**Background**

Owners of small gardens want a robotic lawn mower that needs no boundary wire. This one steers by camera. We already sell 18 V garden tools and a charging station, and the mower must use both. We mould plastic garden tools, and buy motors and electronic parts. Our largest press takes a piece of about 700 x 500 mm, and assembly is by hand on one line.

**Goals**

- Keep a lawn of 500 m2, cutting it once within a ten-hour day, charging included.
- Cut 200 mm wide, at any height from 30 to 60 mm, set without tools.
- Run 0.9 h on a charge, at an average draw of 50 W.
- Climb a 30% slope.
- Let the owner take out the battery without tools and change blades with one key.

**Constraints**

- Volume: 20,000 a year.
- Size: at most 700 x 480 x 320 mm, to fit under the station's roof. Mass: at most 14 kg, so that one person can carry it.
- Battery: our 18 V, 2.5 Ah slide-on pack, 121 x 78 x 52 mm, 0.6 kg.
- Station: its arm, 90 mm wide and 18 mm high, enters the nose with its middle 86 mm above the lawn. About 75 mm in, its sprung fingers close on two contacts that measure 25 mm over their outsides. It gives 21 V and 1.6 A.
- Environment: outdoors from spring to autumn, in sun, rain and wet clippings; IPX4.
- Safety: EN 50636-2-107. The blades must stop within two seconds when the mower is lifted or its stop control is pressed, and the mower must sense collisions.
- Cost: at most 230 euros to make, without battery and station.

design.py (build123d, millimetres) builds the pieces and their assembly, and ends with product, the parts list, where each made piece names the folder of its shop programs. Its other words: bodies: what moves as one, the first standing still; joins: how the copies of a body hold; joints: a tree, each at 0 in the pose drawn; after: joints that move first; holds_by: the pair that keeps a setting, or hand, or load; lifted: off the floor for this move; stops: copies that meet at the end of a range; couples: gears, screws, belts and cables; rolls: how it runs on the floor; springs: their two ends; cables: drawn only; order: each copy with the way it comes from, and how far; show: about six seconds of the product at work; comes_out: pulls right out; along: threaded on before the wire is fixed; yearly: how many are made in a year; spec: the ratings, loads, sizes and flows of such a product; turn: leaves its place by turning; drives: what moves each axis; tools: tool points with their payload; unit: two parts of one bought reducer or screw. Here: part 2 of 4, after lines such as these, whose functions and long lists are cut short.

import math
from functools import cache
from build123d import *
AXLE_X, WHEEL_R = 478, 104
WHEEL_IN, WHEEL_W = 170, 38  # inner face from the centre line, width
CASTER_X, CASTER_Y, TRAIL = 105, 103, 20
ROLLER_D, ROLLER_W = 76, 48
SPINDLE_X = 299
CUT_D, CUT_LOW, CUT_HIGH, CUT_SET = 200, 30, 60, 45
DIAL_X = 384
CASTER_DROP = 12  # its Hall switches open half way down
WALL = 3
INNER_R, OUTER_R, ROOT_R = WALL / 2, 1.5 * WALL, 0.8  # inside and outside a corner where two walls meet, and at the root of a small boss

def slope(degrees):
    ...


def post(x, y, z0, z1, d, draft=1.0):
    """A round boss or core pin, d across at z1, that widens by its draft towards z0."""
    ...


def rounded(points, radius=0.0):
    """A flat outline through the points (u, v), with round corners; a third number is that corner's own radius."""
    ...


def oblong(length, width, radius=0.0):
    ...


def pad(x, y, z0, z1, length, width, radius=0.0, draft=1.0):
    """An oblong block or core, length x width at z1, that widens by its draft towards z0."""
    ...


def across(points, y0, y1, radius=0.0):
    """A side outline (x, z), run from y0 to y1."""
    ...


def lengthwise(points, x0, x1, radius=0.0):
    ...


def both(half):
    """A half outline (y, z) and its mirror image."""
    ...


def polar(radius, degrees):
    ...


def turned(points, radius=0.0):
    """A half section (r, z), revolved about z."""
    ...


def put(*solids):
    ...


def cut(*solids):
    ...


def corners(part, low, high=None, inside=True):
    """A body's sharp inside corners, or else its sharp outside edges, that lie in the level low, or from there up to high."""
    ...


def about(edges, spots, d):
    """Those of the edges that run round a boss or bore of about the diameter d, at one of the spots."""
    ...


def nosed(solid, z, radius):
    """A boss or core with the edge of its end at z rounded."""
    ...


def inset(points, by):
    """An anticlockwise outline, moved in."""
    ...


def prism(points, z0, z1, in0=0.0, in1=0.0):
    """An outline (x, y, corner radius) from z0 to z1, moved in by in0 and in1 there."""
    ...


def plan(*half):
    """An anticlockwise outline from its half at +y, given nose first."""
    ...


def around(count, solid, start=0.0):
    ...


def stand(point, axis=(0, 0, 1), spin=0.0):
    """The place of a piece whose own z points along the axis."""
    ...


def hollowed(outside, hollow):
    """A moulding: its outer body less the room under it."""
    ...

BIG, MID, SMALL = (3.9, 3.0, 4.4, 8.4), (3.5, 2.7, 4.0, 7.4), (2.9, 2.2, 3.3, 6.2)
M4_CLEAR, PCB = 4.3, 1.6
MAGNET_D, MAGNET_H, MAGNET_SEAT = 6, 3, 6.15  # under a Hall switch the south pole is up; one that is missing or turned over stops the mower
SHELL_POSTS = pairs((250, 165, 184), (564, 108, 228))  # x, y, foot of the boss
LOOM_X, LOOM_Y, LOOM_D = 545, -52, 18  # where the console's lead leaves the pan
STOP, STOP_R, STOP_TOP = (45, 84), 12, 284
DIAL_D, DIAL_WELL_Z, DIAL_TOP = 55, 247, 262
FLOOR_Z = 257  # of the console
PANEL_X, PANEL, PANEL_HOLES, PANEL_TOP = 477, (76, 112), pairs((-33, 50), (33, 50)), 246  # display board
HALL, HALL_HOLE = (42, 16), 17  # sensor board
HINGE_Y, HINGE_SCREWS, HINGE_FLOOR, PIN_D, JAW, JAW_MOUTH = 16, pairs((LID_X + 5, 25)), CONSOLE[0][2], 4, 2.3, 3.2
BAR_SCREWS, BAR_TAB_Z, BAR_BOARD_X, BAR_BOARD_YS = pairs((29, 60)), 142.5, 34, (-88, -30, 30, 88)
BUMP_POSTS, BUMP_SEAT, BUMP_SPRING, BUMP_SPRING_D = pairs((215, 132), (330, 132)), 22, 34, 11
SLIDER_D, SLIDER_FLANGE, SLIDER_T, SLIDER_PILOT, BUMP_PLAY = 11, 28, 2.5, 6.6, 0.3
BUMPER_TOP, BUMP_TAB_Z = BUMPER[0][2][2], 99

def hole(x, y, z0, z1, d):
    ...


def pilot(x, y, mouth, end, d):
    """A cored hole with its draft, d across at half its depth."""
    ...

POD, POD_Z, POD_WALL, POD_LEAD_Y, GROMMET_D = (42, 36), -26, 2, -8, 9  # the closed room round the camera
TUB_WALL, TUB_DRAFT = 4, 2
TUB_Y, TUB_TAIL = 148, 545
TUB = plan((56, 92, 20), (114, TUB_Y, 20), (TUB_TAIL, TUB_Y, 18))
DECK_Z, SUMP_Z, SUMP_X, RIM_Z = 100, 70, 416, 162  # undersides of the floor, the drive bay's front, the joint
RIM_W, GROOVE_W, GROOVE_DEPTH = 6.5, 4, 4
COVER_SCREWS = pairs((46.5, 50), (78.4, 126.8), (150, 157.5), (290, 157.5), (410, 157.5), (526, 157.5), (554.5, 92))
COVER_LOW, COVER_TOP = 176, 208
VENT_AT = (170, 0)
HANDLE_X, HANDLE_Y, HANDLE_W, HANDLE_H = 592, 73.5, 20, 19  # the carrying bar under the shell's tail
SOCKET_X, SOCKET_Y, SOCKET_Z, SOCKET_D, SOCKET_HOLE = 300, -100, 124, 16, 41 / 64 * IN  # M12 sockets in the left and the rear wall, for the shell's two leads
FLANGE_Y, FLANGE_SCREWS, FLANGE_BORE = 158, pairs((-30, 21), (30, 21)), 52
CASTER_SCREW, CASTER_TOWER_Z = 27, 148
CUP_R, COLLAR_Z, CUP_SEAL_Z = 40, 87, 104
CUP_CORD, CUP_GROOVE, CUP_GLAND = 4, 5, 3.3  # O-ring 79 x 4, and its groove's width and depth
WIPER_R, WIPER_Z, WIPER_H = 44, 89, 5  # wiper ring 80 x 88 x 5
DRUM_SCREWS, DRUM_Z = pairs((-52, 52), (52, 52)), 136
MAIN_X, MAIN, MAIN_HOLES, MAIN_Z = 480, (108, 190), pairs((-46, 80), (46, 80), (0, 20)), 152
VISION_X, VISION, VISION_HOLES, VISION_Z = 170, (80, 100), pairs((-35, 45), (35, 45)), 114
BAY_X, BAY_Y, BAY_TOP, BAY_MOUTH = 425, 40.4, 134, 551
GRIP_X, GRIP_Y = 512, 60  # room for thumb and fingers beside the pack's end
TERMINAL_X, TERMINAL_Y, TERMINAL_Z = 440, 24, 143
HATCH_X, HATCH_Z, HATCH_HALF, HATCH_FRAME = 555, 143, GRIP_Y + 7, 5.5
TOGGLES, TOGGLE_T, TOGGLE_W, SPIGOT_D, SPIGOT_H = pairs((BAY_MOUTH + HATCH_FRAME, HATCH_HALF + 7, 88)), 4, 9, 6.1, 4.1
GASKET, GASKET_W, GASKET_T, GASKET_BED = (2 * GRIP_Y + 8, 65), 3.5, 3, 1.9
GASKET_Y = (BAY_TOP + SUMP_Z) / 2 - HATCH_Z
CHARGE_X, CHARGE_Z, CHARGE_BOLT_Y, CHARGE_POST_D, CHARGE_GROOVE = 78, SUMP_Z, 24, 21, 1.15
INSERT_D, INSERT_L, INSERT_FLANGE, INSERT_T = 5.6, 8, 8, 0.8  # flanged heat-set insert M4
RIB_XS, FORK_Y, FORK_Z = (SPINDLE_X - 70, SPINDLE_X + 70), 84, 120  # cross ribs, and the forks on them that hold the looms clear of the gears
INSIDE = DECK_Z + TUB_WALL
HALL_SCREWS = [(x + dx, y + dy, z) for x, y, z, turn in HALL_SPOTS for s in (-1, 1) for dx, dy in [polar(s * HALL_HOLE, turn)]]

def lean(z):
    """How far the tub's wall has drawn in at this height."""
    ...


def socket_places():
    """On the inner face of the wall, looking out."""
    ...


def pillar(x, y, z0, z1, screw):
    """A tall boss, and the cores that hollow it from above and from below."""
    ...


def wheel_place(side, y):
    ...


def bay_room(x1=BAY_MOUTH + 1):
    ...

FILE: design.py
def make_tub(drilled=True):
    floor = lambda w: across([(0, DECK_Z + w), (SUMP_X - 3 + w, DECK_Z + w, 4 + w), (SUMP_X + w, SUMP_Z + w, 8 - w), (600, SUMP_Z + w), (600, 200), (0, 200)], -200, 200)
    casters = [(CASTER_X, s * CASTER_Y) for s in (-1, 1)]
    pillars = [pillar(SPINDLE_X + x, y, DECK_Z, DRUM_Z - WALL, BIG) for x, y in DRUM_SCREWS] + [pillar(MAIN_X + x, y, SUMP_Z, MAIN_Z, MID) for x, y in MAIN_HOLES[:4]]
    with BuildPart() as room:
        put(prism(TUB, SUMP_Z - 1, RIM_Z + 1, lean(SUMP_Z - 1) + TUB_WALL, TUB_WALL - lean(RIM_Z + 1)) & floor(TUB_WALL))
        fillet(corners(room, SUMP_Z, INSIDE, inside=False), TUB_WALL / 2)
    with BuildPart() as tub:
        put(prism(TUB, SUMP_Z - 1, RIM_Z, lean(SUMP_Z - 1), 0) & floor(0), prism(TUB, RIM_Z - 7, RIM_Z, 0.2 - RIM_W, -RIM_W))
        fillet(corners(tub, RIM_Z - 7), TUB_WALL / 2)
        put(*(post(0, 0, -14, 0, FLANGE_BORE + 8.6).moved(wheel_place(side, FLANGE_Y)) for side in (-1, 1)))  # seats of the gearmotors
        fillet(corners(tub, WHEEL_R - FLANGE_BORE, RIM_Z - 16), 1.4)
        put(*(post(x, y, RIM_Z, RIM_Z - 16, BIG[3]) for x, y in COVER_SCREWS), *(post(x, y, -14, 0, BIG[3]).moved(wheel_place(side, FLANGE_Y)) for x, y in FLANGE_SCREWS for side in (-1, 1)))
        put(pad(0, (BAY_TOP + SUMP_Z) / 2, TUB_TAIL - 5, BAY_MOUTH, 2 * GRIP_Y + 9, BAY_TOP - SUMP_Z - 0.6, 4).moved(stand((0, 0, 0), (1, 0, 0))),
            *(s.moved(stand(spot, (1, 0, 0))) for spot in TOGGLES for s in (post(0, 0, TUB_TAIL - 4 - spot[0], 0, 8.4, 0.6), post(0, 0, -1, SPIGOT_H, SPIGOT_D - 0.1, 0.6))),
            *(pad(y + math.copysign(TOGGLE_W / 2 + 1.6, y), z - 11, TUB_TAIL - 4, x + TOGGLE_T - 0.5, 3, 6, draft=0.6).moved(stand((0, 0, 0), (1, 0, 0))) for x, y, z in TOGGLES),  # the open toggles hang against these
            *(across([(TUB_TAIL - 2, HATCH_Z - 5), (HATCH_X + 4, HATCH_Z - 4, 3.8), (HATCH_X + 4, HATCH_Z + 4, 3.8), (TUB_TAIL - 2, HATCH_Z + 5)], y - 3, y + 3)
              & pad(y, HATCH_Z, TUB_TAIL - 3, HATCH_X + 5, 3.5, 20, draft=0.6).moved(stand((0, 0, 0), (1, 0, 0))) for y in (-HINGE_Y - 2.1, HINGE_Y + 2.1)))
        groove = prism(TUB, RIM_Z - GROOVE_DEPTH, RIM_Z + 1, 0.05 - GROOVE_W, -0.05 - GROOVE_W) - prism(TUB, RIM_Z - GROOVE_DEPTH - 1, RIM_Z + 2, -0.07, 0.07)
        cut(room.part, nosed(groove, RIM_Z - GROOVE_DEPTH, 0.5))
        put(Solid.extrude_taper(Face(oblong(TUB_TAIL - BAY_X + 0.8, 2 * BAY_Y + 8.5)).moved(Pos((BAY_X + TUB_TAIL - 6.5) / 2, 0, SUMP_Z + 1)), (0, 0, BAY_TOP - SUMP_Z - 1), 0.6),
            pad((GRIP_X + TUB_TAIL - 7.2) / 2, 0, SUMP_Z + 1, BAY_TOP, TUB_TAIL - GRIP_X - 0.2, 2 * GRIP_Y + 7.2, 1, 0.6))
        fillet([e for e in corners(tub, SUMP_Z + TUB_WALL, BAY_TOP) if e.length > 50 and BAY_X < e.center().X < TUB_TAIL - TUB_WALL], INNER_R)  # where the bay's walls meet each other and the tub's
        put(*(p for p, _cores in pillars), *(post(CHARGE_X, s * CHARGE_BOLT_Y, DECK_Z + 1, DECK_Z + INSERT_L - INSERT_T, 2 * INSERT_D) for s in (-1, 1)),
            *(pad(CHARGE_X + dx, s * CHARGE_BOLT_Y, DECK_Z + 1, DECK_Z - 2.5, 1.8, 12) for dx in (-CONTACT_W / 2 - 1.1, CONTACT_W / 2 + 1.1) for s in (-1, 1)),  # ribs that keep the contacts from turning
            *(post(x, y, DECK_Z + 1, CASTER_TOWER_Z + 3, 33) for x, y in casters), *(post(x + s * CASTER_SCREW, y, DECK_Z + 1, DECK_Z + 17, BIG[3]) for x, y in casters for s in (-1, 1)),
            post(SPINDLE_X, 0, DECK_Z + 1, COLLAR_Z, 2 * WIPER_R + 6), post(SPINDLE_X, 0, DECK_Z + 1, CUP_SEAL_Z + 5, 2 * CUP_R + 21),
            post(CHARGE_X, 0, DECK_Z + 1, CHARGE_Z, CHARGE_POST_D, 1.5), *(post(VISION_X + x, y, DECK_Z + 1, VISION_Z, SMALL[3]) for x, y in VISION_HOLES))
        roots = corners(tub, DECK_Z, INSIDE)
        fillet(about(roots, [(SPINDLE_X, 0)], 2 * WIPER_R + 6) + about(roots, [(SPINDLE_X, 0)], 2 * CUP_R + 21) + about(roots, casters, 34.6), INNER_R)
        put(*(post(x, y, DECK_Z + 2, z, SMALL[3], 0.6) for x, y, z in HALL_SCREWS), *(post(x, y, DECK_Z + 1, DECK_Z - 4, SMALL[3]) for x, y, _z in HALL_SCREWS[4:]),
            *(post(TERMINAL_X, s * TERMINAL_Y, BAY_TOP - 1, TERMINAL_Z, SMALL[3]) for s in (-1, 1)),
            *(post(MAIN_X + x, y, BAY_TOP - 1, MAIN_Z, MID[3]) for x, y in MAIN_HOLES[4:]))
        for x, y in BUMP_POSTS:  # each bumper post, its ribs, and the spring's seat between two cheeks
            foot, seat = BUMPER_TOP + BUMP_PLAY, x - BUMP_SEAT
            put(post(x, y, DECK_Z + 1, foot, SLIDER_D - 1), pad(x, y, DECK_Z + 1, foot, 2, 26), pad(x - BUMP_SEAT / 2 + 7, y, DECK_Z + 1, foot, BUMP_SEAT + 12, 2), pad(seat + 1.1, y, DECK_Z + 1, foot, 2, BUMP_SPRING_D + 5),
                *(pad(seat - 0.6, y + s * (BUMP_SPRING_D / 2 + 1.9), DECK_Z + 1, foot, 4.8, 1.8) for s in (-1, 1)))
            cut(hole(x, y, foot - 1, foot + 1.5, SLIDER_PILOT + 0.2))
        put(*(pad(x, 0, DECK_Z + 1, INSIDE + 9, 2, 2 * (TUB_Y - 4)) for x in RIB_XS), *(pad((120 + SUMP_X - 10) / 2, y, DECK_Z + 1, INSIDE + 8, SUMP_X - 130, 2) for y in (-70, 70)))  # floor ribs
        fork = pad(0, 0, DECK_Z + 1, FORK_Z + 8, 2, 14) - lengthwise(both([(2, FORK_Z - 4), (3.2, FORK_Z + 6), (4.6, FORK_Z + 9)]), -3, 3)
        put(*(fork.moved(Pos(x, s * FORK_Y)) for x in RIB_XS for s in (-1, 1)))
        cut(bay_room(), *(c for _p, cores in pillars for c in cores), *(nosed(post(x, y, DECK_Z - 1, CASTER_TOWER_Z, 26.6), CASTER_TOWER_Z, INNER_R) for x, y in casters),
            nosed(post(CHARGE_X, 0, INSIDE + 1, CHARGE_Z + 3, CHARGE_POST_D - 5.6, 1.5), CHARGE_Z + 3, INNER_R),
            turned([(0, COLLAR_Z - 1), (WIPER_R + 0.6, COLLAR_Z - 1), (WIPER_R + 0.02, WIPER_Z), (WIPER_R - 0.03, WIPER_Z + WIPER_H), (CUP_R + 0.3, WIPER_Z + WIPER_H), (CUP_R + 0.25, CUP_SEAL_Z - CUP_GROOVE),
                    (CUP_R + CUP_GLAND - 0.03, CUP_SEAL_Z - CUP_GROOVE), (CUP_R + CUP_GLAND + 0.03, CUP_SEAL_Z - 0.8), (CUP_R + CUP_GLAND + 0.5, CUP_SEAL_Z), (CUP_R + 7.5, CUP_SEAL_Z), (CUP_R + 7.7, CUP_SEAL_Z + 6), (0, CUP_SEAL_Z + 6)]).moved(Pos(SPINDLE_X, 0)))
        cut(*(pilot(x, y, RIM_Z + 1, RIM_Z - 14, BIG[1]) for x, y in COVER_SCREWS), *(pilot(x + s * CASTER_SCREW, y, DECK_Z - 1, DECK_Z + 14, BIG[1]) for x, y in casters for s in (-1, 1)),
            *(pilot(x, y, z + 1, z - 8.5, SMALL[1]) for x, y, z in HALL_SCREWS), *(pilot(VISION_X + x, y, VISION_Z + 1, VISION_Z - 10, SMALL[1]) for x, y in VISION_HOLES),
            *(pilot(MAIN_X + x, y, MAIN_Z + 1, BAY_TOP, MID[1]) for x, y in MAIN_HOLES[4:]), *(pilot(TERMINAL_X, s * TERMINAL_Y, TERMINAL_Z + 1, TERMINAL_Z - 9, SMALL[1]) for s in (-1, 1)),
            pad(TERMINAL_X, 0, BAY_TOP + 1, BAY_TOP - 5, 26, 30, 1), *(pilot(x, y, BUMPER_TOP, DECK_Z, BIG[1]) for x, y in BUMP_POSTS),
            *(hole(CHARGE_X, s * CHARGE_BOLT_Y, DECK_Z - 1, DECK_Z + depth, d) for s in (-1, 1) for d, depth in ((INSERT_D, INSERT_L), (9.8, CHARGE_GROOVE))),
            *(pilot(0, 0, SPIGOT_H + 1, SPIGOT_H - 18, SMALL[1]).moved(stand(spot, (1, 0, 0))) for spot in TOGGLES))
        if drilled:
            cut(hole(0, 0, -HINGE_Y - 5, HINGE_Y + 5, PIN_D + 0.1).moved(stand((HATCH_X, 0, HATCH_Z), (0, 1, 0))), *(hole(0, 0, -1, TUB_WALL + 1, SOCKET_HOLE).moved(place) for place in socket_places()))
        for side in (-1, 1):
            cut(*(s.moved(wheel_place(side, FLANGE_Y)) for s in (post(0, 0, 1, -18, FLANGE_BORE - 0.2, 0.6), *(pilot(x, y, 1, -13, BIG[1]) for x, y in FLANGE_SCREWS))))
    return tub.part


def make_cover():
    top = RIM_Z + TUB_WALL

    def dome(w):
        side = across([(0, RIM_Z - 9), (600, RIM_Z - 9), (600, COVER_TOP - w), (236 + w / 3, COVER_TOP - w, 20 - w), (196 + w / 3, COVER_LOW - w, 20 + w), (0, COVER_LOW - w)], -200, 200)
        front = lengthwise(both([(TUB_Y + 30, RIM_Z - 9), (TUB_Y + 30, 160 - w * 1.3), (TUB_Y - 42, COVER_TOP + 12 - w * 1.3)]), 0, 600)
        body = (prism(TUB, RIM_Z - w, COVER_TOP + 1, w - lean(RIM_Z - w), w + lean(COVER_TOP + 1)) & side & front).solid()
        return body.fillet(1.5 * TUB_WALL - w, corners(body, RIM_Z + 1, COVER_TOP, inside=False))

    def bar(w):
        r, low, high = HANDLE_W / 2 - w, RIM_Z - HANDLE_H / 2 + w, RIM_Z + HANDLE_H / 2 + w
        half = [(r - 0.2, low, r - 1.5), (r, RIM_Z), (r + (0.2 if w else -0.2), high)]
        ends = [(HANDLE_Y - w - 0.2, low - 1), (HANDLE_Y - w, RIM_Z), (HANDLE_Y - w + (0.2 if w else -0.2), high + 1)]
        return across(both(half), -99, 99).moved(Pos(HANDLE_X, 0)) & lengthwise(both(ends), TUB_TAIL, HANDLE_X + HANDLE_W)

    with BuildPart() as cover:
        put(dome(0), prism(TUB, RIM_Z, top, -RIM_W, 0.1 - RIM_W))
        fillet(corners(cover, top), TUB_WALL / 2)
        put(*(post(x, y, RIM_Z, top, 11) for x, y in COVER_SCREWS), *(post(x, y, RIM_Z, z, 15.4, 1.2) for x, y, z in SHELL_POSTS),
            *(pad(x, y - math.copysign(8, y), RIM_Z, top, 16, 12) if x < TUB_TAIL else pad(x - 9, y, RIM_Z, top, 12, 18) for x, y, _z in SHELL_POSTS))
        put(*(pad(x, y - math.copysign(12, y), RIM_Z, z - 2, 3.2, 15, draft=0.6) if x < TUB_TAIL else pad(x - 13.5, y, RIM_Z, COVER_TOP - 2, 18, 3, draft=0.6) for x, y, z in SHELL_POSTS))  # webs from the towers to the wall
        put(*(pad(HANDLE_X - 30, s * (HANDLE_Y - 1.7), RIM_Z, COVER_TOP, 80, 2.4, draft=0.6) & across([(TUB_TAIL - 3, RIM_Z), (HANDLE_X + 9, RIM_Z), (HANDLE_X + 8.8, RIM_Z + 9), (HANDLE_X - 10, RIM_Z + 9), (TUB_TAIL - 3, COVER_TOP - 7)], -99, 99) for s in (-1, 1)), bar(0))
        fillet([e for e in corners(cover, top, COVER_TOP) if abs((e @ 1 - e @ 0).Z) > 12 and e.center().X < TUB_TAIL and abs(e.center().Y) < TUB_Y + 2], INNER_R)  # the webs' roots
        cut(dome(TUB_WALL), bar(WALL))
        put(prism(TUB, RIM_Z - 1.7, RIM_Z + 1, -3.1, -3.15) - prism(TUB, RIM_Z - 2, RIM_Z + 2, -0.9, -0.85),  # tongue that presses the seal
            post(DIAL_X, 0, COVER_TOP - 1, COVER_TOP + 7, SHAFT_D + 10),
            *(pad(x, 0, COVER_TOP - 1, COVER_TOP - 10, 2, 2 * TUB_Y - 56) for x in (DIAL_X + 30, LOOM_X - 28)), *(pad(x, 0, COVER_LOW - 1, COVER_LOW - 10, 2, 2 * TUB_Y - 4) for x in (140, 185)))
        fillet(about(corners(cover, COVER_TOP), [(DIAL_X, 0)], SHAFT_D + 10), TUB_WALL / 2)
        cut(*(hole(x, y, RIM_Z - 1, top + 1, BIG[2]) for x, y in COVER_SCREWS), *(nosed(post(x, y, RIM_Z - 1, z - WALL, 9.8, 1.2), z - WALL, ROOT_R) for x, y, z in SHELL_POSTS), *(hole(x, y, z - 5, z + 1, BIG[2]) for x, y, z in SHELL_POSTS),
            turned([(0, COVER_TOP - 5), (SHAFT_D / 2 + 3.4, COVER_TOP - 5), (SHAFT_D / 2 + 1.7, COVER_TOP - 1), (SHAFT_D / 2 + 1.65, COVER_TOP + 3), (SHAFT_D / 2 + 0.2, COVER_TOP + 3), (SHAFT_D / 2 + 0.25, COVER_TOP + 8), (0, COVER_TOP + 8)]).moved(Pos(DIAL_X, 0)),
            hole(*VENT_AT, COVER_LOW - 5, COVER_LOW + 1, 10))
    return cover.part


def make_cover_seal():
    with BuildPart() as seal:
        for mode, rows in ((Mode.ADD, ((0, 3.7), (2, 3.65), (3, 2.8))), (Mode.SUBTRACT, ((-1, 0.27), (2, 0.35), (3.5, 1.6)))):  # height, and distance out from the tub's wall
            add(Solid.make_loft([rounded(inset(TUB, -out)).moved(Pos(0, 0, z)) for z, out in rows], True), mode=mode)
    return seal.part


def gasket_frame(z0, z1, more=0.0):
    outer, inner = (pad(0, 0, z0, z1, GASKET[0] + 2 * out, GASKET[1] + 2 * out, GASKET_W + 2 + out, 0) for out in (more, -GASKET_W - more))
    return outer - inner


def make_hatch_gasket():
    with BuildPart() as gasket:
        put(gasket_frame(0, GASKET_T))
    return gasket.part


def make_hatch(drilled=True):
    """z = 0 is the face that closes the bay, y is up from the pivot."""
    low, knuckle = SUMP_Z - 4 - HATCH_Z, HATCH_X - BAY_MOUTH
    with BuildPart() as hatch:
        put(pad(0, low / 2 - 3, 0, HATCH_FRAME, 2 * HATCH_HALF, -low - 6, 6))
        cut(pad(0, GASKET_Y, HATCH_FRAME + 1, WALL, *(size - 2 * GASKET_W - 5 for size in GASKET), 3, 3))
        put(pad(0, low + 5, 1, 12, 40, 2.4, draft=2), pad(0, GASKET_Y - 7, 1, -3.6, 50, 2.2),  # finger grip, and the rib that keeps the pack on its contacts
            *(lengthwise([(-10, 0), (4.2, 0), (4, knuckle + 4, 3.5), (-10, HATCH_FRAME - 0.5)], y - 3, y + 3) & pad(y, 0, 0, knuckle + 5, 3.8, 40, draft=0.6) for y in (-HINGE_Y + 2.1, HINGE_Y - 2.1)))
        put(*(pad(math.copysign(HATCH_HALF - 4.2, y), z + TOGGLE_W / 2 + 1.3 - HATCH_Z, WALL, HATCH_FRAME + TOGGLE_T - 0.5, 7, 2.4) for _x, y, z in TOGGLES))  # the shut toggles stop under these
        cut(gasket_frame(-1, GASKET_BED, 0.4).moved(Pos(0, GASKET_Y)))
        if drilled:
            cut(hole(0, 0, -40, 40, PIN_D + 0.1).moved(stand((0, 0, knuckle), (1, 0, 0))))
    return hatch.part


TOGGLE_ARM, TOGGLE_RAMP = 16, 1


def make_toggle():
    """Its arm lies along x; the arm's ramps ride up onto the hatch and squeeze the gasket."""
    arm = [oblong(TOGGLE_ARM - by, TOGGLE_W - 2 * by, 2).moved(Pos((TOGGLE_ARM - by) / 2, 0, z)) for z, by in ((0, 2), (TOGGLE_RAMP, 0), (TOGGLE_T, 0.06))]
    with BuildPart() as toggle:
        put(turned([(0, 0), (6.3, 0), (6.5, TOGGLE_RAMP), (6.44, TOGGLE_T), (0, TOGGLE_T)]), Solid.make_loft(arm, True), pad(TOGGLE_ARM - 4.8, 0, TOGGLE_T - 1, TOGGLE_T + 6, 8, 2.2, 1, 2))
        cut(hole(0, 0, -1, TOGGLE_T + 1, SPIGOT_D + 0.25))
    return toggle.part


CONTACT_T, CONTACT_W, CONTACT_R, CONTACT_FOOT, CONTACT_TAIL, CONTACT_LEG = 0.61, 12, 2.4, 19, 7, 28


def make_charge_contact():
    """A foot under the tub's floor, bolt at the origin, and a leg beside the charging post."""
    t, r, x = CONTACT_T, CONTACT_R, CONTACT_TAIL - CONTACT_FOOT
    with BuildPart() as contact:
        put(across([(CONTACT_TAIL, 0), (x, 0, r + t), (x, -CONTACT_LEG), (x + t, -CONTACT_LEG), (x + t, -t, r), (CONTACT_TAIL, -t)], -CONTACT_W / 2, CONTACT_W / 2))
        cut(hole(0, 0, -2, 1, M4_CLEAR))
    return contact.part


# ---------------------------------------------------------------- drive wheels
AXLE_D, HEX_AF, HEX_FROM, HEX_TO = 11.97, 10, 19, 35  # 12 f7, bonded in its bearing so that no press loads the gearbox; from the gearbox's face
GEARMOTOR_D, GEARBOX_L, GEARMOTOR_L, GEARBOX_PCD, GEAR_RATIO = 42, 48, 103, 36, 150
FLANGE_T, BEARING_SEAT, SEAT_DEPTH = 4, 23.95, 8
LUGS, TREAD_R, RIM_R, WEB_Z = 15, 95.5, 91, 23
RING_R, CAP_R, RING_SCREW_R, POCKETS, POCKET_AT = 87, 69.5, 80, 5, 73
CAP_BARB_Z, CAP_BARB_W = 26.7, 8  # crest and width of the barbs that hold the cap in the ring, one between each two pockets
HUB_TOP = FLANGE_Y + HEX_TO - WHEEL_IN + WALL


def hexagon(af, z0, z1, draft=0.0):
    """af across flats at z1."""
    sizes = ((af + 2 * abs(z1 - z0) * slope(draft), z0), (af, z1))
    return Solid.make_loft([rounded([polar(size / math.sqrt(3), 60 * k) for k in range(6)]).moved(Pos(0, 0, z)) for size, z in sizes], True)


def make_motor_flange(seat=BEARING_SEAT):
    """Carries the gearbox, the wheel's bearing 6901 and its seal 12 x 22 x 7."""
    r = FLANGE_BORE / 2
    with BuildPart() as flange:
        put(pad(0, 0, 0, FLANGE_T, 74, 66, 12), post(0, 0, 1, 18, 28, 1), turned([(r - 3, 1), (r - 2.8, -6), (r - 0.8, -6), (r - 0.25, -5), (r - 0.15, 1)]))
        fillet(corners(flange, FLANGE_T) + about(corners(flange, 0), [(0, 0)], 2 * r - 6), INNER_R)
        cut(*around(4, post(GEARBOX_PCD / 2, 0, FLANGE_T + 3, FLANGE_T, 7.2), 45))  # seats of the bonded seals
        cut(turned([(0, -1), (12.5, -1), (12.5, 0), (seat / 2, 12.5 - seat / 2), (seat / 2, SEAT_DEPTH), (10.5, SEAT_DEPTH), (10.5, 10), (11, 10), (11, 17.3), (11.4, 18), (11.4, 19), (0, 19)]), turned([(r + 0.8, -1), (r + 3.6, -1), (r + 3.6, 1.5, 0.4), (r + 0.8, 1.5, 0.4)]),
            *(hole(x, y, -1, 5, BIG[2]) for x, y in FLANGE_SCREWS), *around(4, hole(GEARBOX_PCD / 2, 0, -1, 5, M4_CLEAR), 45))
    return flange.part

def make_wheel():
    """z runs out along the axle from the wheel's inner face."""
    mid, hub = WHEEL_W / 2, FLANGE_Y + HEX_FROM - WHEEL_IN + 0.5
    with BuildPart() as wheel:
        put(turned([(0, hub), (8.6, hub), (8.9, WEB_Z - 3.5, INNER_R), (RIM_R - 3.5, WEB_Z - 3.5, INNER_R), (RIM_R - 3.1, 1.5), (RIM_R - 0.3, 1.5), (RIM_R, mid + 2), (RIM_R - 0.3, WHEEL_W - 1.5), (RIM_R - 3.1, WHEEL_W - 1.5),
                    (RIM_R - 3.5, WEB_Z, INNER_R), (9, WEB_Z, INNER_R), (8.6, HUB_TOP), (0, HUB_TOP)]))
        put(*around(2 * POCKETS, pad(RIM_R / 2 + 3, 0, WEB_Z - 2, hub + 1, RIM_R - 10, 1.8), POCKET_AT + 18))
        cut(hexagon(HEX_AF + 0.04, hub - 1, HUB_TOP - WALL, 0.55), hole(0, 0, hub, HUB_TOP + 1, 6.6), *around(POCKETS, hole(RING_SCREW_R, 0, WEB_Z - 5, WEB_Z + 1, SMALL[2]), POCKET_AT),
            hole(*polar(CAP_R - 7, POCKET_AT + 180 / POCKETS), WEB_Z - 5, WEB_Z + 1, 5), *around(LUGS, pad(RIM_R - 1.5, 0, WHEEL_W, WHEEL_W - 4.5, 6, 6, draft=3)))  # a hole to push the cap off through, notches that key the tyre
    return wheel.part


def make_tyre():
    mid = WHEEL_W / 2
    lug = lambda tip, base, z, by: rounded([(TREAD_R - 2, by - base), (tip - by, by - 1.3), (tip - by, 1.3 - by), (TREAD_R - 2, base - by)]).moved(Pos(0, 0, z))
    with BuildPart() as tyre:
        put(turned([(RIM_R - 3.1, 0), (TREAD_R - 0.5, 0), (TREAD_R, mid), (TREAD_R - 0.5, WHEEL_W), (RIM_R - 3.1, WHEEL_W)]))
        for start, near, far in ((-90, WHEEL_W, 0), (-90 + 180 / LUGS, 0, WHEEL_W)):  # two staggered rows; each lug runs on as a low rib
            put(*around(LUGS, Solid.make_loft([lug(WHEEL_R, 4.4, mid, 0), lug(WHEEL_R, 4.4, near, 0.25)], True), start),
                *around(LUGS, Solid.make_loft([lug(TREAD_R + 1.5, 4.4, mid, 0), lug(TREAD_R + 1.5, 4.4, far, 0.4)], True), start))
        cut(turned([(0, -1), (RIM_R - 3.2, -1), (RIM_R - 3.2, 1.5), (RIM_R - 3.2, WHEEL_W + 1), (0, WHEEL_W + 1)]), make_wheel())
    return tyre.part


def make_wheel_ring():
    with BuildPart() as ring:
        put(turned([(CAP_R + 0.2, 31.3), (RING_R, 37.6), (RING_R + 0.1, 34.8), (CAP_R + 2.6, 29.2), (CAP_R + 2.5, 27), (CAP_R + 0.1, 27)]), *around(POCKETS, post(RING_SCREW_R, 0, 33.2, WEB_Z, SMALL[3])))
        cut(*around(POCKETS, pilot(RING_SCREW_R, 0, WEB_Z - 1, WEB_Z + 8.5, SMALL[1])))
    return ring.part


def make_wheel_cap():
    def dome(w):
        with BuildSketch(Plane.XZ, mode=Mode.PRIVATE) as section:
            with BuildLine():
                ThreePointArc((0, 37.5 - w), (CAP_R / 2, 36 - w), (CAP_R - 0.3 - w, 31.5 - w * 0.8))
                Polyline((CAP_R - 0.3 - w, 31.5 - w * 0.8), *([(CAP_R - w, WEB_Z - 1), (0, WEB_Z - 1)] if w else [(CAP_R - 0.1, CAP_BARB_Z), (CAP_R - 0.3, WEB_Z), (0, WEB_Z)]), (0, 37.5 - w))
            make_face()
        return Solid.revolve(section.sketch.face(), 360, Axis.Z)

    pocket = [(28, 0, 9), (36, -14, 7), (76, -26, 5), (76, 26, 5), (36, 14, 7)]
    with BuildPart() as hollow:
        put(dome(2.2).rotate(Axis.Z, 180 / POCKETS))
        cut(*around(POCKETS, prism(pocket, 27.4, 39, 1.6, -4.6)))
        fillet(corners(hollow, WEB_Z, WHEEL_W) + corners(hollow, WEB_Z, WHEEL_W, inside=False), 1.1)
    barb = turned([(CAP_R - 0.3, WEB_Z), (CAP_R + 0.5, 25.4), (CAP_R + 0.55, CAP_BARB_Z), (CAP_R - 1, CAP_BARB_Z + 0.5)]) & pad(CAP_R, 0, CAP_BARB_Z + 1, WEB_Z - 1, 6, CAP_BARB_W)
    with BuildPart() as cap:
        put(dome(0), *around(POCKETS, barb.solid(), 180 / POCKETS))
        cut(*around(POCKETS, nosed(prism(pocket, 29.6, 39, 3.4, -2.2), 29.6, 1.1)), turned([(16.6, 36.4), (17.6, 36.4), (17.8, 39), (16.4, 39)]))
        cut(hollow.part, pad(CAP_R, 0, 39, 28.5, 2.6, 6, draft=2).rotate(Axis.Z, 540 / POCKETS))  # a notch to pry it off by
    return cap.part


# ---------------------------------------------------------------- casters
ROLLER_HUB_R, STEM_SEAT, BUSH_D, ROLLER_BUSH_D, AXLE_SEAT = 32, 7.9, 10, 8, 6.1
FORK_TOP, FORK_GAP, STEM_D, CASTER_AXLE_D = 95, ROLLER_W + 3, 7.97, 5.97
BRACKET_Z, BRACKET_TOP, STEM_TOP, STEM_FOOT = 96, 126, 143, 82
CLIP_Z = BRACKET_TOP + 1 + CASTER_DROP
STEM = [(0, STEM_FOOT - 2), (6, STEM_FOOT - 2), (6, STEM_FOOT), (STEM_D / 2, STEM_FOOT), (STEM_D / 2, CLIP_Z), (3.5, CLIP_Z), (3.5, CLIP_Z + 0.95), (STEM_D / 2, CLIP_Z + 0.95), (STEM_D / 2, STEM_TOP - 0.5), (STEM_D / 2 - 0.5, STEM_TOP), (0, STEM_TOP)]
AXLE_GRIP = FORK_GAP + 8.6
AXLE_R = CASTER_AXLE_D / 2
CASTER_AXLE = [(0, -2), (5, -2), (5, 0), (AXLE_R, 0), (AXLE_R, AXLE_GRIP), (2.5, AXLE_GRIP), (2.5, AXLE_GRIP + 0.75), (AXLE_R, AXLE_GRIP + 0.75), (AXLE_R, AXLE_GRIP + 2.5), (2.5, AXLE_GRIP + 3), (0, AXLE_GRIP + 3)]


@cache
def leg_taper(reach=40):
    """What the taper and the round foot take out of the fork's legs, so far out from the stem."""
    axle = ROLLER_D / 2
    return across([(-reach, axle - 14), (reach, axle - 14), (reach, axle + 2), (TRAIL + 9, axle + 2), (TRAIL + 8, axle - 8, 6), (TRAIL - 8, axle - 8, 8), (-14.5, STEM_FOOT), (-reach, STEM_FOOT)], -reach, reach)


def fork_form():
    """z = 0 is the lawn, under the stem."""
    axle, crown, half = ROLLER_D / 2, STEM_FOOT + 4, FORK_GAP / 2
    with BuildPart() as outside:
        put(lengthwise(both([(half + 4.15, axle - 12), (half + 3.5, crown, 8)]), -20, 40) & across([(-14.7, axle - 13), (TRAIL + 10, axle - 13), (TRAIL + 2, crown + 1), (-14, crown + 1)], -40, 40))
        put(post(0, 0, crown - 1, FORK_TOP, 15.4), pad(3, 0, crown - 1, FORK_TOP - 1.5, 32, 2.6) & across([(-12, crown - 1), (TRAIL, crown - 1), (6, FORK_TOP - 1.5), (-6, FORK_TOP - 1.5)], -5, 5),
            pad(0, 0, crown - 1, FORK_TOP - 1.5, 2.6, 2 * half) & lengthwise(both([(half - 4, crown - 1), (6, FORK_TOP - 1.5)]), -5, 5))
    with BuildPart() as hollow:
        put(lengthwise(both([(half + 0.15, axle - 14), (half - 0.5, STEM_FOOT, 4)]), -30, 50), pilot(0, 0, STEM_FOOT - 1, FORK_TOP + 1, STEM_D - 0.8), leg_taper())
    return outside.part, hollow.part


def make_caster_fork():
    outside, hollow = fork_form()
    with BuildPart() as fork:
        put(outside)
        cut(hollow)
        cut(hole(0, 0, STEM_FOOT - 1, FORK_TOP + 1, STEM_SEAT), hole(0, 0, -40, 40, AXLE_SEAT).moved(stand((TRAIL, 0, ROLLER_D / 2), (0, 1, 0))))
    return fork.part


def make_caster_roller(reamed=True):
    """Runs on two bushes 6 x 8."""
    r, w = ROLLER_HUB_R, ROLLER_W / 2
    with BuildPart() as roller:
        put(turned([(0, -w), (r - 0.3, -w), (r, 0), (r - 0.3, w), (0, w)]))
        for s in (-1, 1):
            with BuildPart(mode=Mode.PRIVATE) as room:
                put(turned([(7.2, s * 1.5), (r - 3.8, s * 1.5), (r - 3.5, s * (w + 1)), (6.8, s * (w + 1))]))
                cut(*around(6, pad(r / 2, 0, 0, s * (w - 0.5), r, 2)))
            cut(room.part)
        cut(hole(0, 0, -w - 1, w + 1, ROLLER_BUSH_D) if reamed else turned([(0, -w - 1), (3.7, -w - 1), (3.45, 0), (3.7, w + 1), (0, w + 1)]))
    return roller.part


def make_roller_tread():
    r, w = ROLLER_HUB_R, ROLLER_W / 2
    with BuildPart() as tread:
        with BuildSketch(Plane.XZ):
            with BuildLine():
                ThreePointArc((ROLLER_D / 2 - 3, -w), (ROLLER_D / 2, 0), (ROLLER_D / 2 - 3, w))
                Polyline((ROLLER_D / 2 - 3, w), (r - 0.3, w), (r, 0), (r - 0.3, -w), (ROLLER_D / 2 - 3, -w))
            make_face()
        revolve(axis=Axis.Z)
    return tread.part


def make_caster_bracket(reamed=True):
    """Holds the stem's two bushes 8 x 10 in the tub's closed tower."""
    with BuildPart() as bracket:
        put(prism([(-CASTER_SCREW - 7, -7, 6), (0, -21, 18), (CASTER_SCREW + 7, -7, 6), (CASTER_SCREW + 7, 7, 6), (0, 21, 18), (-CASTER_SCREW - 7, 7, 6)], BRACKET_Z, DECK_Z, 0.1, 0),
            post(0, 0, DECK_Z - 1, BRACKET_TOP, 16.4), *around(4, pad(10, 0, DECK_Z - 1, BRACKET_TOP - 4, 6.2, 2), 45))
        cut(hole(0, 0, BRACKET_Z - 1, BRACKET_TOP + 1, BUSH_D) if reamed else pilot(0, 0, BRACKET_Z - 1, BRACKET_TOP + 1, BUSH_D - 0.9), *(hole(s * CASTER_SCREW, 0, BRACKET_Z - 1, DECK_Z + 1, BIG[2]) for s in (-1, 1)))
    return bracket.part


def make_caster_stem():
    with BuildPart() as stem:
        put(turned(STEM))
    return stem.part


def make_caster_axle():
    with BuildPart() as axle:
        put(turned(CASTER_AXLE))
    return axle.part


# ---------------------------------------------------------------- cutter and its height
CUP_Z, CUP_H, CUP_FLOOR = CUT_SET + 27, 100, 3.5
STARTS, LEAD, THREAD_DEPTH = 3, 24, 3  # 10 mm to a turn of the dial
THREAD_FLAT = 38.6  # the thread runs out in a flat on each side, where the mould parts
THREAD_FROM = CUP_SEAL_Z + 2 + CUT_SET - CUT_LOW  # its flange meets the drum at the lowest cut
KEY_GAP, NUT_ARC = 10, 12  # half angles of the cup's keyways and of the ring's thread segments
MODULE, RING_TEETH, PINION_TEETH, GEAR_W = 2, 60, 25, 8
RING_H, SHAFT_D, SHAFT_TOP = 12, 14, 256
MOTOR_D, MOTOR_L, MOTOR_PCD, SPINDLE_D, SPINDLE_FLAT = 63, 58, 48, 8, 3
GUARD_R, SKIRT_Z, MOUTH_X, MOUTH_Z = CUT_D / 2 + 11, CUT_SET - 4, -36, CUT_SET + 14  # the skirt is open in front, over the whole cut and above both pairs of blades
HUB_D, HUB_FLANGE, HUB_H, HUB_T, HUB_PCD = 16, 38, 16, 6, 28
DISC_Z, DISC_R, DISC_RIM_Z = CUT_SET + 3, 84, CUT_SET + 9
BLADE, BLADE_T, BLADE_HOLE, BLADE_BORE, BLADE_PIVOT, BLADE_BEVEL = (35, 18), 0.61, 7, 6.3, 71.6, 20
BLADE_ZS = [CUT_SET, CUT_SET + 6] * 2  # two levels; all four hang under the disc, and are changed from below
SHOULDER, BLADE_SCREW_L = 0.95, 8
NUT_Z = DRUM_Z + RING_H / 2


def thread(inner, outer, start, stop, z, outward):
    """A length of the height thread; its middle is at z where the angle is 0. The nut's segments are thinner at their ends, to enter the cup's thread after each keyway."""
    wide, narrow = (3.05, 1.45) if outward else (2.65, 1.35)
    a, b = (wide, narrow) if outward else (narrow, wide)
    section = lambda by: Wire.make_polygon([(inner, 0, by - a), (outer, 0, by - b), (outer, 0, b - by), (inner, 0, a - by)])
    relief = [0] * (max(3, round((stop - start) / 12)) + 1) if outward else [0.33, 0.08, 0, 0, 0, 0.08, 0.33]
    return Solid.make_loft([section(by).moved(Pos(0, 0, z + LEAD * angle / 360) * Rot(0, 0, angle)) for k, by in enumerate(relief) for angle in [start + (stop - start) * k / (len(relief) - 1)]])


def gear(teeth, z0, z1):
    """Involute teeth, 20 degrees; one tooth lies on +x."""
    pitch, pressure = MODULE * teeth / 2, math.radians(20)
    base, root, tip = pitch * math.cos(pressure), pitch - 1.25 * MODULE, pitch + MODULE
    involute = lambda r: math.tan(math.acos(min(base / r, 1))) - math.acos(min(base / r, 1))
    half = lambda r: math.degrees((math.pi * MODULE / 2 - 0.2) / (2 * pitch) + involute(pitch) - involute(r))
    edges, radii = [], (root, pitch - MODULE / 4, tip)
    for k in range(teeth):
        up, down = ([polar(r, 360 * k / teeth + s * half(r)) for r in radii] for s in (-1, 1))
        edges += [Edge.make_three_point_arc(*up), Edge.make_line(up[2], down[2]), Edge.make_three_point_arc(*down[::-1]), Edge.make_line(down[0], polar(root, 360 * (k + 1) / teeth - half(root)))]
    return Solid.extrude(Face(Wire(edges)).moved(Pos(0, 0, z0)), (0, 0, z1 - z0))


def d_section(d, flat, z0, z1, draft=0.0):
    """A round with one flat, at its size at z1."""
    return post(0, 0, z0, z1, d, draft) & pad(flat - d, 0, z0 - 1, z1 + 1, 2 * d - 2 * slope(draft), 2 * d, draft=draft)


def make_motor_cup(stock=0.0):
    """z = 0 is the lawn. The face on which its seal slides is turned, which takes off the mould's seams."""
    top, pitch, ribs = CUP_Z + CUP_H, LEAD / STARTS, []
    flats = Solid.extrude(Face(rounded([(-50, 1 - THREAD_FLAT), (0, -THREAD_FLAT), (50, 1 - THREAD_FLAT), (50, THREAD_FLAT - 1), (0, THREAD_FLAT), (-50, THREAD_FLAT - 1)])), (0, 0, top))
    for side in (0, 180):
        for k in range(-8, 8):
            z = NUT_Z + pitch / 2 - LEAD / 4 + k * pitch
            start, stop = max(side + KEY_GAP, (THREAD_FROM + 5.5 - z) * 360 / LEAD), min(side + 180 - KEY_GAP, (top - 2.5 - z) * 360 / LEAD)
            if start < side + 65 and stop > side + 115:
                ribs += (thread(CUP_R - 1, CUP_R + THREAD_DEPTH, start, stop, z, True) & flats).solids()
    with BuildPart() as cup:
        put(turned([(0, CUP_Z), (CUP_R + stock - 1, CUP_Z), (CUP_R + stock, CUP_Z + 2), (CUP_R + stock, THREAD_FROM), (CUP_R + THREAD_DEPTH, THREAD_FROM + 0.1), (CUP_R + THREAD_DEPTH, THREAD_FROM + 2), (CUP_R - 1, THREAD_FROM + 2.4), (0, THREAD_FROM + 2.4)]))
        put(Solid.make_loft([Wire.make_circle(CUP_R, Plane.XY.offset(z)) for z in (THREAD_FROM + 1, NUT_Z, top)]))  # the core of the thread
        put(*ribs)
        cut(post(0, 0, top + 1, CUP_Z + CUP_FLOOR, 2 * CUP_R - 7, 0.55), hole(0, 0, CUP_Z - 1, CUP_Z + 5, 25.2), *around(4, hole(MOTOR_PCD / 2, 0, CUP_Z - 1, CUP_Z + 5, 4.5), 45),
            turned([(27.7, -1.5), (30.4, -1.5), (30.4, 1), (27.7, 1)]).moved(Pos(0, 0, CUP_Z + CUP_FLOOR)))  # groove of the motor's O-ring 56 x 2
    return cup.part


def make_height_ring():
    """The nut of the cup's thread, toothed outside."""
    r, root, low, top = CUP_R + THREAD_DEPTH + 0.5, MODULE * (RING_TEETH / 2 - 1.25), NUT_Z - GEAR_W / 2, DRUM_Z + RING_H
    with BuildPart() as ring:
        put(gear(RING_TEETH, low, low + GEAR_W))
        cut(hole(0, 0, DRUM_Z, top, 2 * r + 2), *(turned([(r + 1.5, NUT_Z + s * 1.4), (root - 2.8, NUT_Z + s * 1.4), (root - 2.6, NUT_Z + s * 7), (r + 1.5, NUT_Z + s * 7)]) for s in (-1, 1)), hole(0, 0, NUT_Z + 1.4, top, 2 * r + 4), hole(0, 0, DRUM_Z, NUT_Z - 1.4, 2 * r + 4))
        put(turned([(r + 0.15, DRUM_Z), (r + 2.85, DRUM_Z), (r + 3, NUT_Z), (r + 2.85, top), (r + 0.15, top), (r, NUT_Z)]), *around(STARTS, thread(CUP_R + 0.4, r + 0.3, 90 - NUT_ARC, 90 + NUT_ARC, NUT_Z - LEAD / 4, False)))
    return ring.part


def drum_plate(z0, z1):
    return prism(plan((-61, 61, 9), (61, 61, 9)), z0, z1, 0.05, 0)


def make_height_drum():
    r, arm = CUP_R + THREAD_DEPTH + 1, DIAL_X - SPINDLE_X
    with BuildPart() as drum:
        put(drum_plate(DRUM_Z - WALL, DRUM_Z), prism(plan((55, 26, 2), (arm + 16, 15, 12)), DRUM_Z - WALL, DRUM_Z, 0.05, 0), post(0, 0, DRUM_Z - 1, CUP_SEAL_Z, 2 * r + 6), post(0, 0, DRUM_Z - 1, DRUM_Z + 3.5, 2 * r + 10), post(arm, 0, DRUM_Z - 1, DRUM_Z - 9, 26))
        fillet(corners(drum, DRUM_Z - WALL, DRUM_Z), INNER_R)
        cut(turned([(0, CUP_SEAL_Z - 1), (CUP_R + 0.3, CUP_SEAL_Z - 1), (CUP_R + 0.3, CUP_SEAL_Z + 2), (r - 0.3, CUP_SEAL_Z + 2, 0.5), (r + 0.2, DRUM_Z), (r + 2.7, DRUM_Z), (r + 2.85, DRUM_Z + 5), (0, DRUM_Z + 5)]),
            post(arm, 0, DRUM_Z + 1, DRUM_Z - 10, 20.1, 0.55), *(hole(x, y, DRUM_Z - 5, DRUM_Z + 1, BIG[2]) for x, y in DRUM_SCREWS))
    return drum.part


def make_ring_keeper():
    """Holds the ring down; its two keys keep the cup from turning."""
    z, r = DRUM_Z + RING_H + 0.3, CUP_R + THREAD_DEPTH + 0.4
    with BuildPart() as keeper:
        put(drum_plate(z, z + WALL), post(0, 0, z + 1, z + 8, 2 * r + 6), *(post(x, y, z + 1, DRUM_Z, 14.6) for x, y in DRUM_SCREWS))
        cut(post(0, 0, z + 9, z - 1, 2 * r), *(post(x, y, z + 4, DRUM_Z + WALL, 9.6) for x, y in DRUM_SCREWS), *(hole(x, y, DRUM_Z - 1, DRUM_Z + 4, BIG[2]) for x, y in DRUM_SCREWS))
        put(*around(2, pad(CUP_R + 2.7, 0, z, z + 7.5, 4.4, 2 * CUP_R * slope(KEY_GAP) - 0.8)))
    return keeper.part


def make_dial_pinion():
    low, r = NUT_Z - GEAR_W / 2, SHAFT_D / 2
    with BuildPart() as pinion:
        put(gear(PINION_TEETH, low, low + GEAR_W))
        cut(post(0, 0, low + GEAR_W + 1, low + 3, MODULE * (PINION_TEETH - 2.5) - 6, 2))
        put(turned([(0, DRUM_Z - 9), (9.3, DRUM_Z - 9), (9.9, DRUM_Z - 8), (10, DRUM_Z), (12, DRUM_Z), (12.1, low + 1), (r + 3, low + 1), (r + 1.5, COVER_TOP + 0.2), (r + 0.03, COVER_TOP + 0.2), (r - 0.4, DIAL_WELL_Z - 2), (0, DIAL_WELL_Z - 2)]),
            d_section(12, 4.6, DIAL_WELL_Z - 3, SHAFT_TOP, 0.6))
        cut(turned([(0, DRUM_Z - 10), (7.6, DRUM_Z - 10), (5.6, COVER_TOP - 5), (4.6, COVER_TOP - 2), (4.2, DIAL_WELL_Z - 6), (3, DIAL_WELL_Z - 4), (0, DIAL_WELL_Z - 4)]), pilot(0, 0, SHAFT_TOP + 1, SHAFT_TOP - 10, SMALL[1]))
    return pinion.part


def make_height_dial():
    r, low = DIAL_D / 2, DIAL_WELL_Z + 1
    with BuildPart() as dial:
        put(turned([(0, low), (r, low), (r - 0.4, DIAL_TOP - 3, 2), (0, DIAL_TOP - 3)]), pad(0, 0, DIAL_TOP - 4, DIAL_TOP + 5, DIAL_D - 8, 4, 1.9, 3))
        cut(*around(12, post(r + 2.2, 0, DIAL_TOP, low + 2, 6, 1)), post(0, 0, low - 1, SHAFT_TOP, DIAL_D - 6.4, 1))
        put(post(0, 0, SHAFT_TOP + 1, DIAL_WELL_Z - 2, 17))
        fillet(corners(dial, SHAFT_TOP), INNER_R)
        cut(d_section(12.25, 4.72, DIAL_WELL_Z - 3, SHAFT_TOP, 0.6), hole(0, 0, SHAFT_TOP - 1, DIAL_TOP, SMALL[2]), post(0, 0, DIAL_TOP + 6, DIAL_TOP - 3, 6.4), pad(9 - r, 0, DIAL_TOP + 6, DIAL_TOP + 4.4, 12, 1.2, draft=5))  # the last is the index for the ticks
    return dial.part


@cache
def guard_mouth(reach=GUARD_R + 5):
    """What the opening in front takes out of the guard's skirt, so far out from the spindle."""
    return across([(-reach, SKIRT_Z - 2), (MOUTH_X + 10, SKIRT_Z - 2), (MOUTH_X, MOUTH_Z, 6), (-reach, MOUTH_Z)], -reach, reach)


def guard_form():
    top = CUP_Z
    with BuildPart() as outside:
        put(turned([(0, top), (CUP_R + 10, top), (GUARD_R - 1, top - 6, 8), (GUARD_R, SKIRT_Z), (0, SKIRT_Z)]))
    with BuildPart() as hollow:
        put(turned([(0, SKIRT_Z - 1), (GUARD_R - WALL, SKIRT_Z - 1), (GUARD_R - 1 - WALL, top - 6 - WALL, 5), (CUP_R + 10, top - WALL), (14.8, top - WALL), (14.6, top - 8), (12.6, top - 8), (12.5, top + 1), (0, top + 1)]))
        cut(*around(12, pad(CUP_R + 36, 0, top - 1.5, top - 8.5, 56, 1.8), 15))
        put(guard_mouth(), *around(4, hole(MOTOR_PCD / 2, 0, top - 5, top + 1, 4.5), 45))
    return outside.part, hollow.part


def make_guard():
    return hollowed(*guard_form())


def make_blade_hub():
    with BuildPart() as hub:
        put(turned([(0, 0), (HUB_FLANGE / 2 - 0.5, 0), (HUB_FLANGE / 2, 0.5), (HUB_FLANGE / 2, HUB_T - 0.5), (HUB_FLANGE / 2 - 0.5, HUB_T), (HUB_D / 2, HUB_T), (HUB_D / 2, HUB_H - 0.5), (HUB_D / 2 - 0.5, HUB_H), (0, HUB_H)]))
        cut(d_section(SPINDLE_D + 0.05, SPINDLE_FLAT + 0.05, -1, HUB_H + 1), *around(3, hole(HUB_PCD / 2, 0, -1, HUB_T + 1, 4)))
    return hub.part


def make_blade_disc():
    """Dished up from the hub, with a boss for each blade's insert."""
    seat, top, hub = DISC_Z + WALL, DISC_RIM_Z + WALL, HUB_FLANGE / 2
    with BuildPart() as disc:
        put(turned([(7, DISC_Z), (hub + 5, DISC_Z), (hub + 17, DISC_RIM_Z), (DISC_R, DISC_RIM_Z), (DISC_R - 0.1, top + 2.4), (DISC_R - 2.3, top + 2.4), (DISC_R - 2.5, top), (hub + 16.3, top), (hub + 4.3, seat),
                    (hub + 2.4, seat), (hub + 2.2, seat + 2.4), (hub + 0.2, seat + 2.4), (hub + 0.1, seat), (7, seat)]),
            *around(8, pad((DISC_R + hub + 17) / 2 - 0.5, 0, top - 1, top + 2.2, DISC_R - hub - 18, 2), 22.5))
        for k, z in enumerate(BLADE_ZS):
            x, y, face = *polar(BLADE_PIVOT, 90 * k), z + SHOULDER - 0.05
            put(post(x, y, DISC_RIM_Z + 1, face + INSERT_T, 2 * INSERT_D), post(x, y, top - 1, max(face + INSERT_L, top) + 0.5, 2 * INSERT_D))
            cut(hole(x, y, z, top + 5, INSERT_D))
        cut(*around(3, hole(HUB_PCD / 2, 0, DISC_Z - 1, seat + 1, 4.5)))
    return disc.part


def make_blade():
    """Pivot at the origin; both long edges cut."""
    (length, width), run = BLADE, BLADE_T / slope(BLADE_BEVEL)
    with BuildPart() as blade:
        put(lengthwise(both([(width / 2, 0), (width / 2 - run, BLADE_T)]), -BLADE_HOLE, length - BLADE_HOLE))
        cut(hole(0, 0, -1, 2, BLADE_BORE))
    return blade.part


# ---------------------------------------------------------------- boards
LIGHT, SOC_H = (200, 15), 2.5
SINK, SINK_FINS = (50, 46, 22), 9
FIN_XS = [(k - (SINK_FINS - 1) / 2) * (SINK[1] - 1.6) / (SINK_FINS - 1) for k in range(SINK_FINS)]
SINK_SECTION = [(-SINK[1] / 2, 0), (SINK[1] / 2, 0), *((x + dx, z) for x in reversed(FIN_XS) for dx, z in ((0.8, 3), (0.8, SINK[2]), (-0.8, SINK[2]), (-0.8, 3)) if z > 3 or abs(x + dx) < SINK[1] / 2 - 0.1)]
HALL_HOLES, LIGHT_HOLES = [(-HALL_HOLE, 0), (HALL_HOLE, 0)], [(y, 0) for y in BAR_BOARD_YS]


def bare_board(size, holes, d):
    with BuildPart() as board:
        with BuildSketch():
            RectangleRounded(*size, 2)
            with Locations(*holes):
                Circle(d / 2, mode=Mode.SUBTRACT)
        extrude(amount=PCB)
    return board.part


def make_main_board():
    x, y = MAIN_PLUGS["battery"]
    with BuildPart() as board:
        put(bare_board(MAIN, MAIN_HOLES, MID[2]))
        cut(*(hole(x + 3.2, y + s * 8, -1, PCB + 1, 3) for s in (-1, 1)))  # pegs of the battery's socket
    return board.part


def make_vision_board():
    return bare_board(VISION, VISION_HOLES, SMALL[2])


def make_display_board():
    return bare_board(PANEL, PANEL_HOLES, SMALL[2])


def make_light_board():
    return bare_board(LIGHT, LIGHT_HOLES, SMALL[2])


def make_sensor_board():
    return bare_board(HALL, HALL_HOLES, SMALL[2])


def make_heat_sink():
    with BuildPart() as sink:
        put(lengthwise(SINK_SECTION, -SINK[0] / 2, SINK[0] / 2))
    return sink.part


# ---------------------------------------------------------------- springs and bought parts
# The bumper's Hall switches open after 3.5 mm; over the rest of its travel the springs (0.6 J) and the braked wheels stop the mower.
BUMP_COIL = dict(wire=1.1, outer=BUMP_SPRING_D, active_coils=12, free_length=37, fitted_length=BUMP_SPRING)
STOP_COIL = dict(wire=1.2, outer=20.2, active_coils=5, free_length=29, fitted_length=STOP_TOP - WALL - FLOOR_Z)
BATTERY, BATTERY_Z = (121, 78, 52), SUMP_Z + 4.2  # 18 V slide-on tool pack
SEAL_T = 1  # bonded seal M4
PLUG_Z, PLUG_ARM = 27.5, 29  # where the lead leaves an angled M12 plug


def revolved(*points):
    with BuildPart() as part:
        put(turned(points))
    return part.part


def ring(bore, outside, height):
    return revolved((bore / 2, 0), (outside / 2, 0), (outside / 2, height), (bore / 2, height))


def make_bumper_spring():
    return ring(BUMP_COIL["outer"] - 2 * BUMP_COIL["wire"], BUMP_COIL["outer"], BUMP_COIL["fitted_length"])


def make_stop_spring():
    return ring(STOP_COIL["outer"] - 2 * STOP_COIL["wire"], STOP_COIL["outer"], STOP_COIL["fitted_length"])


def make_tapping_screw(d, length):
    with BuildPart() as screw:
        put(turned([(0, -length), (0.1 * d, -length), (d / 2, 0.8 * d - length), (d / 2, 0), (0.95 * d, 0), (0.95 * d, 0.48 * d), (0.62 * d, 0.83 * d), (0, 0.83 * d)]))
        cut(*around(2, pad(0, 0, d, 0.4 * d, d, 0.2 * d, draft=0).rotate(Axis.Z, 45), 0), pad(0, 0, d, 0.4 * d, 0.2 * d, d, draft=0).rotate(Axis.Z, 45))
    return screw.part


def make_button_screw(d, length):
    """ISO 7380."""
    head, key = {4: (7.6, 2.5), 5: (9.5, 3), 6: (10.5, 4)}[d]
    with BuildPart() as screw:
        put(turned([(0, -length), (0.39 * d, -length), (d / 2, 0.12 * d - length), (d / 2, 0), (head / 2, 0), (head / 2, 0.08 * d), (0.45 * head, 0.22 * d), (0.4 * d, 0.55 * d), (0, 0.55 * d)]))
        cut(hexagon(key, 0.22 * d, d))
    return screw.part


def make_cap_screw(d, length):
    """ISO 4762."""
    with BuildPart() as screw:
        put(turned([(0, -length), (0.39 * d, -length), (d / 2, 0.12 * d - length), (d / 2, 0), (0.875 * d, 0), (0.875 * d, 0.9 * d), (0.79 * d, d), (0, d)]))
        cut(hexagon(0.75 * d, 0.45 * d, d + 1))
    return screw.part


def make_blade_screw():
    with BuildPart() as screw:
        put(turned([(0, -BLADE_SCREW_L), (1.6, -BLADE_SCREW_L), (2, 0.5 - BLADE_SCREW_L), (2, -SHOULDER), (3, -SHOULDER), (3, 0), (6, 0), (6, 1), (4, 2.4), (0, 2.4)]))
        cut(hexagon(2.5, 0.6, 3))
    return screw.part


def make_lock_nut():
    """ISO 10511 M4."""
    with BuildPart() as nut:
        put(hexagon(7, 0, 3.2), turned([(0, 3.2), (3.3, 3.2), (2.8, 5), (0, 5)]))
        cut(hole(0, 0, -1, 6, 4))
    return nut.part


def make_magnet():
    r = MAGNET_D / 2
    return revolved((0, 0), (r - 0.15, 0), (r, 0.2), (r, MAGNET_H - 0.2), (r - 0.15, MAGNET_H), (0, MAGNET_H))


def make_e_clip(groove, outside, thickness):
    with BuildPart() as clip:
        put(ring(groove, outside, thickness))
        cut(pad(outside / 2, 0, -1, 2, outside, 0.85 * groove, draft=0))
    return clip.part


def make_o_ring(bore, cord):
    with BuildPart() as seal:
        Torus((bore + cord) / 2, cord / 2)
    return seal.part


def make_bush(bore, outside, length, flange):
    r, low = outside / 2, 1 - length
    return revolved((bore / 2 + 0.02, 1), (bore / 2 + 0.02, low), (r - 0.45, low), (r, low + 0.8), (r, 0), (flange / 2, 0), (flange / 2, 1))


def make_insert():
    """z = 0 is the face of its flange."""
    return revolved((2, 0), (2, -INSERT_L), (INSERT_D / 2 - 0.3, -INSERT_L), (INSERT_D / 2, 0.8 - INSERT_L), (INSERT_D / 2, -INSERT_T), (INSERT_FLANGE / 2, -INSERT_T), (INSERT_FLANGE / 2, 0))


def make_wiper():
    return revolved((CUP_R - 0.1, 0), (CUP_R + 0.7, 0), (CUP_R + 2, 2), (CUP_R + 2, 0), (WIPER_R, 0), (WIPER_R, WIPER_H - 0.6), (WIPER_R - 0.4, WIPER_H), (CUP_R + 1, WIPER_H))


def make_shaft_seal():
    return revolved((5.9, 1.5), (7.2, 1), (7.4, 5), (9.6, 5), (9.6, 0), (10.7, 0), (11, 0.6), (11, 7), (6.4, 7))


def make_grommet():
    """Its membrane seals on the camera's lead; the hole is drawn as the lead stretches it"""
    r = GROMMET_D / 2
    return revolved((2, 0.4), (r - 1.3, 0.4), (r - 1.3, -2), (r - 0.3, -2), (r + 0.8, -0.5), (r + 0.8, 0), (r, 0), (r, POD_WALL), (r + 2, POD_WALL), (r + 2, POD_WALL + 1.2), (r - 1.3, POD_WALL + 1.2), (r - 1.3, 1.6), (2, 1.6))


def make_socket():
    """M12 A, put through the wall from inside; z = 0 is its flange's seat. Shell, insert and contacts are drawn as one"""
    r = SOCKET_D / 2
    return revolved((0, -9), (r, -9), (r, -3), (10, -3), (10, 0), (9.6, 0), (9.6, -0.9), (r, -0.9), (r, 9.6), (r - 0.4, 10), (6, 10), (6, 1), (4.2, 1), (4.2, 9.5), (0, 9.5))


def make_socket_nut():
    with BuildPart() as nut:
        put(hexagon(19, 0, 3))
        cut(hole(0, 0, -1, 4, SOCKET_D))
    return nut.part


def make_plug():
    """M12 A, angled; in the socket's coordinates. Body, screw ring and pins are drawn as one"""
    with BuildPart() as plug:
        put(turned([(4.35, 1.5), (5.5, 1.5), (6, 2), (6, 10), (10, 10), (10, 15.5), (9.5, 15.5), (9.5, PLUG_Z + 9.5, 4), (0, PLUG_Z + 9.5), (0, 10), (4.35, 10)]),
            turned([(0, 0), (8.5, 0), (8.5, PLUG_ARM - 9), (6, PLUG_ARM), (0, PLUG_ARM)]).moved(stand((0, 0, PLUG_Z), (1, 0, 0))))
    return plug.part


def make_vent():
    return revolved((4, -8), (4.6, -8), (5.35, -TUB_WALL - 0.6), (5.35, -TUB_WALL), (4.95, -TUB_WALL), (4.95, 1.2), (7, 1.2), (7, 0), (8, 0), (8, 3), (7, 4), (0, 4), (0, 2), (4, 2))


def make_ring_terminal():
    with BuildPart() as terminal:
        put(hole(0, 0, 0, 0.8, 8), pad(6, 0, 0, 0.8, 8, 4, draft=0), pad(13, 0, 0, 4, 8, 4.4, draft=0))
        cut(hole(0, 0, -1, 2, 4.3))
    return terminal.part


def make_gearbox():
    r = GEARMOTOR_D / 2
    with BuildPart() as gearbox:
        put(turned([(6.1, 2), (11.9, 2), (11.9, 0), (r - 0.5, 0), (r, -0.5), (r, -GEARBOX_L), (3, -GEARBOX_L), (3, 4 - GEARBOX_L), (r - 4, 4 - GEARBOX_L), (r - 4, -12), (6.1, -12)]))
        cut(turned([(0, 1.5), (9, 1.5), (9, 3), (0, 3)]), *around(4, hole(GEARBOX_PCD / 2, 0, -9, 1, 4), 45))
    return gearbox.part


def make_wheel_shaft():
    """The gearbox's last carrier and its hexagon shaft."""
    with BuildPart() as shaft:
        put(turned([(0, -38), (GEARMOTOR_D / 2 - 5, -38), (GEARMOTOR_D / 2 - 5, -12.1), (AXLE_D / 2, -12.1), (AXLE_D / 2, HEX_FROM - 0.8), (AXLE_D / 2 - 0.4, HEX_FROM), (0, HEX_FROM)]), hexagon(HEX_AF, HEX_FROM, HEX_TO))
        cut(hole(0, 0, HEX_TO - 15, HEX_TO + 1, 6), hole(0, 0, -39, -30, 8.4))
    return shaft.part
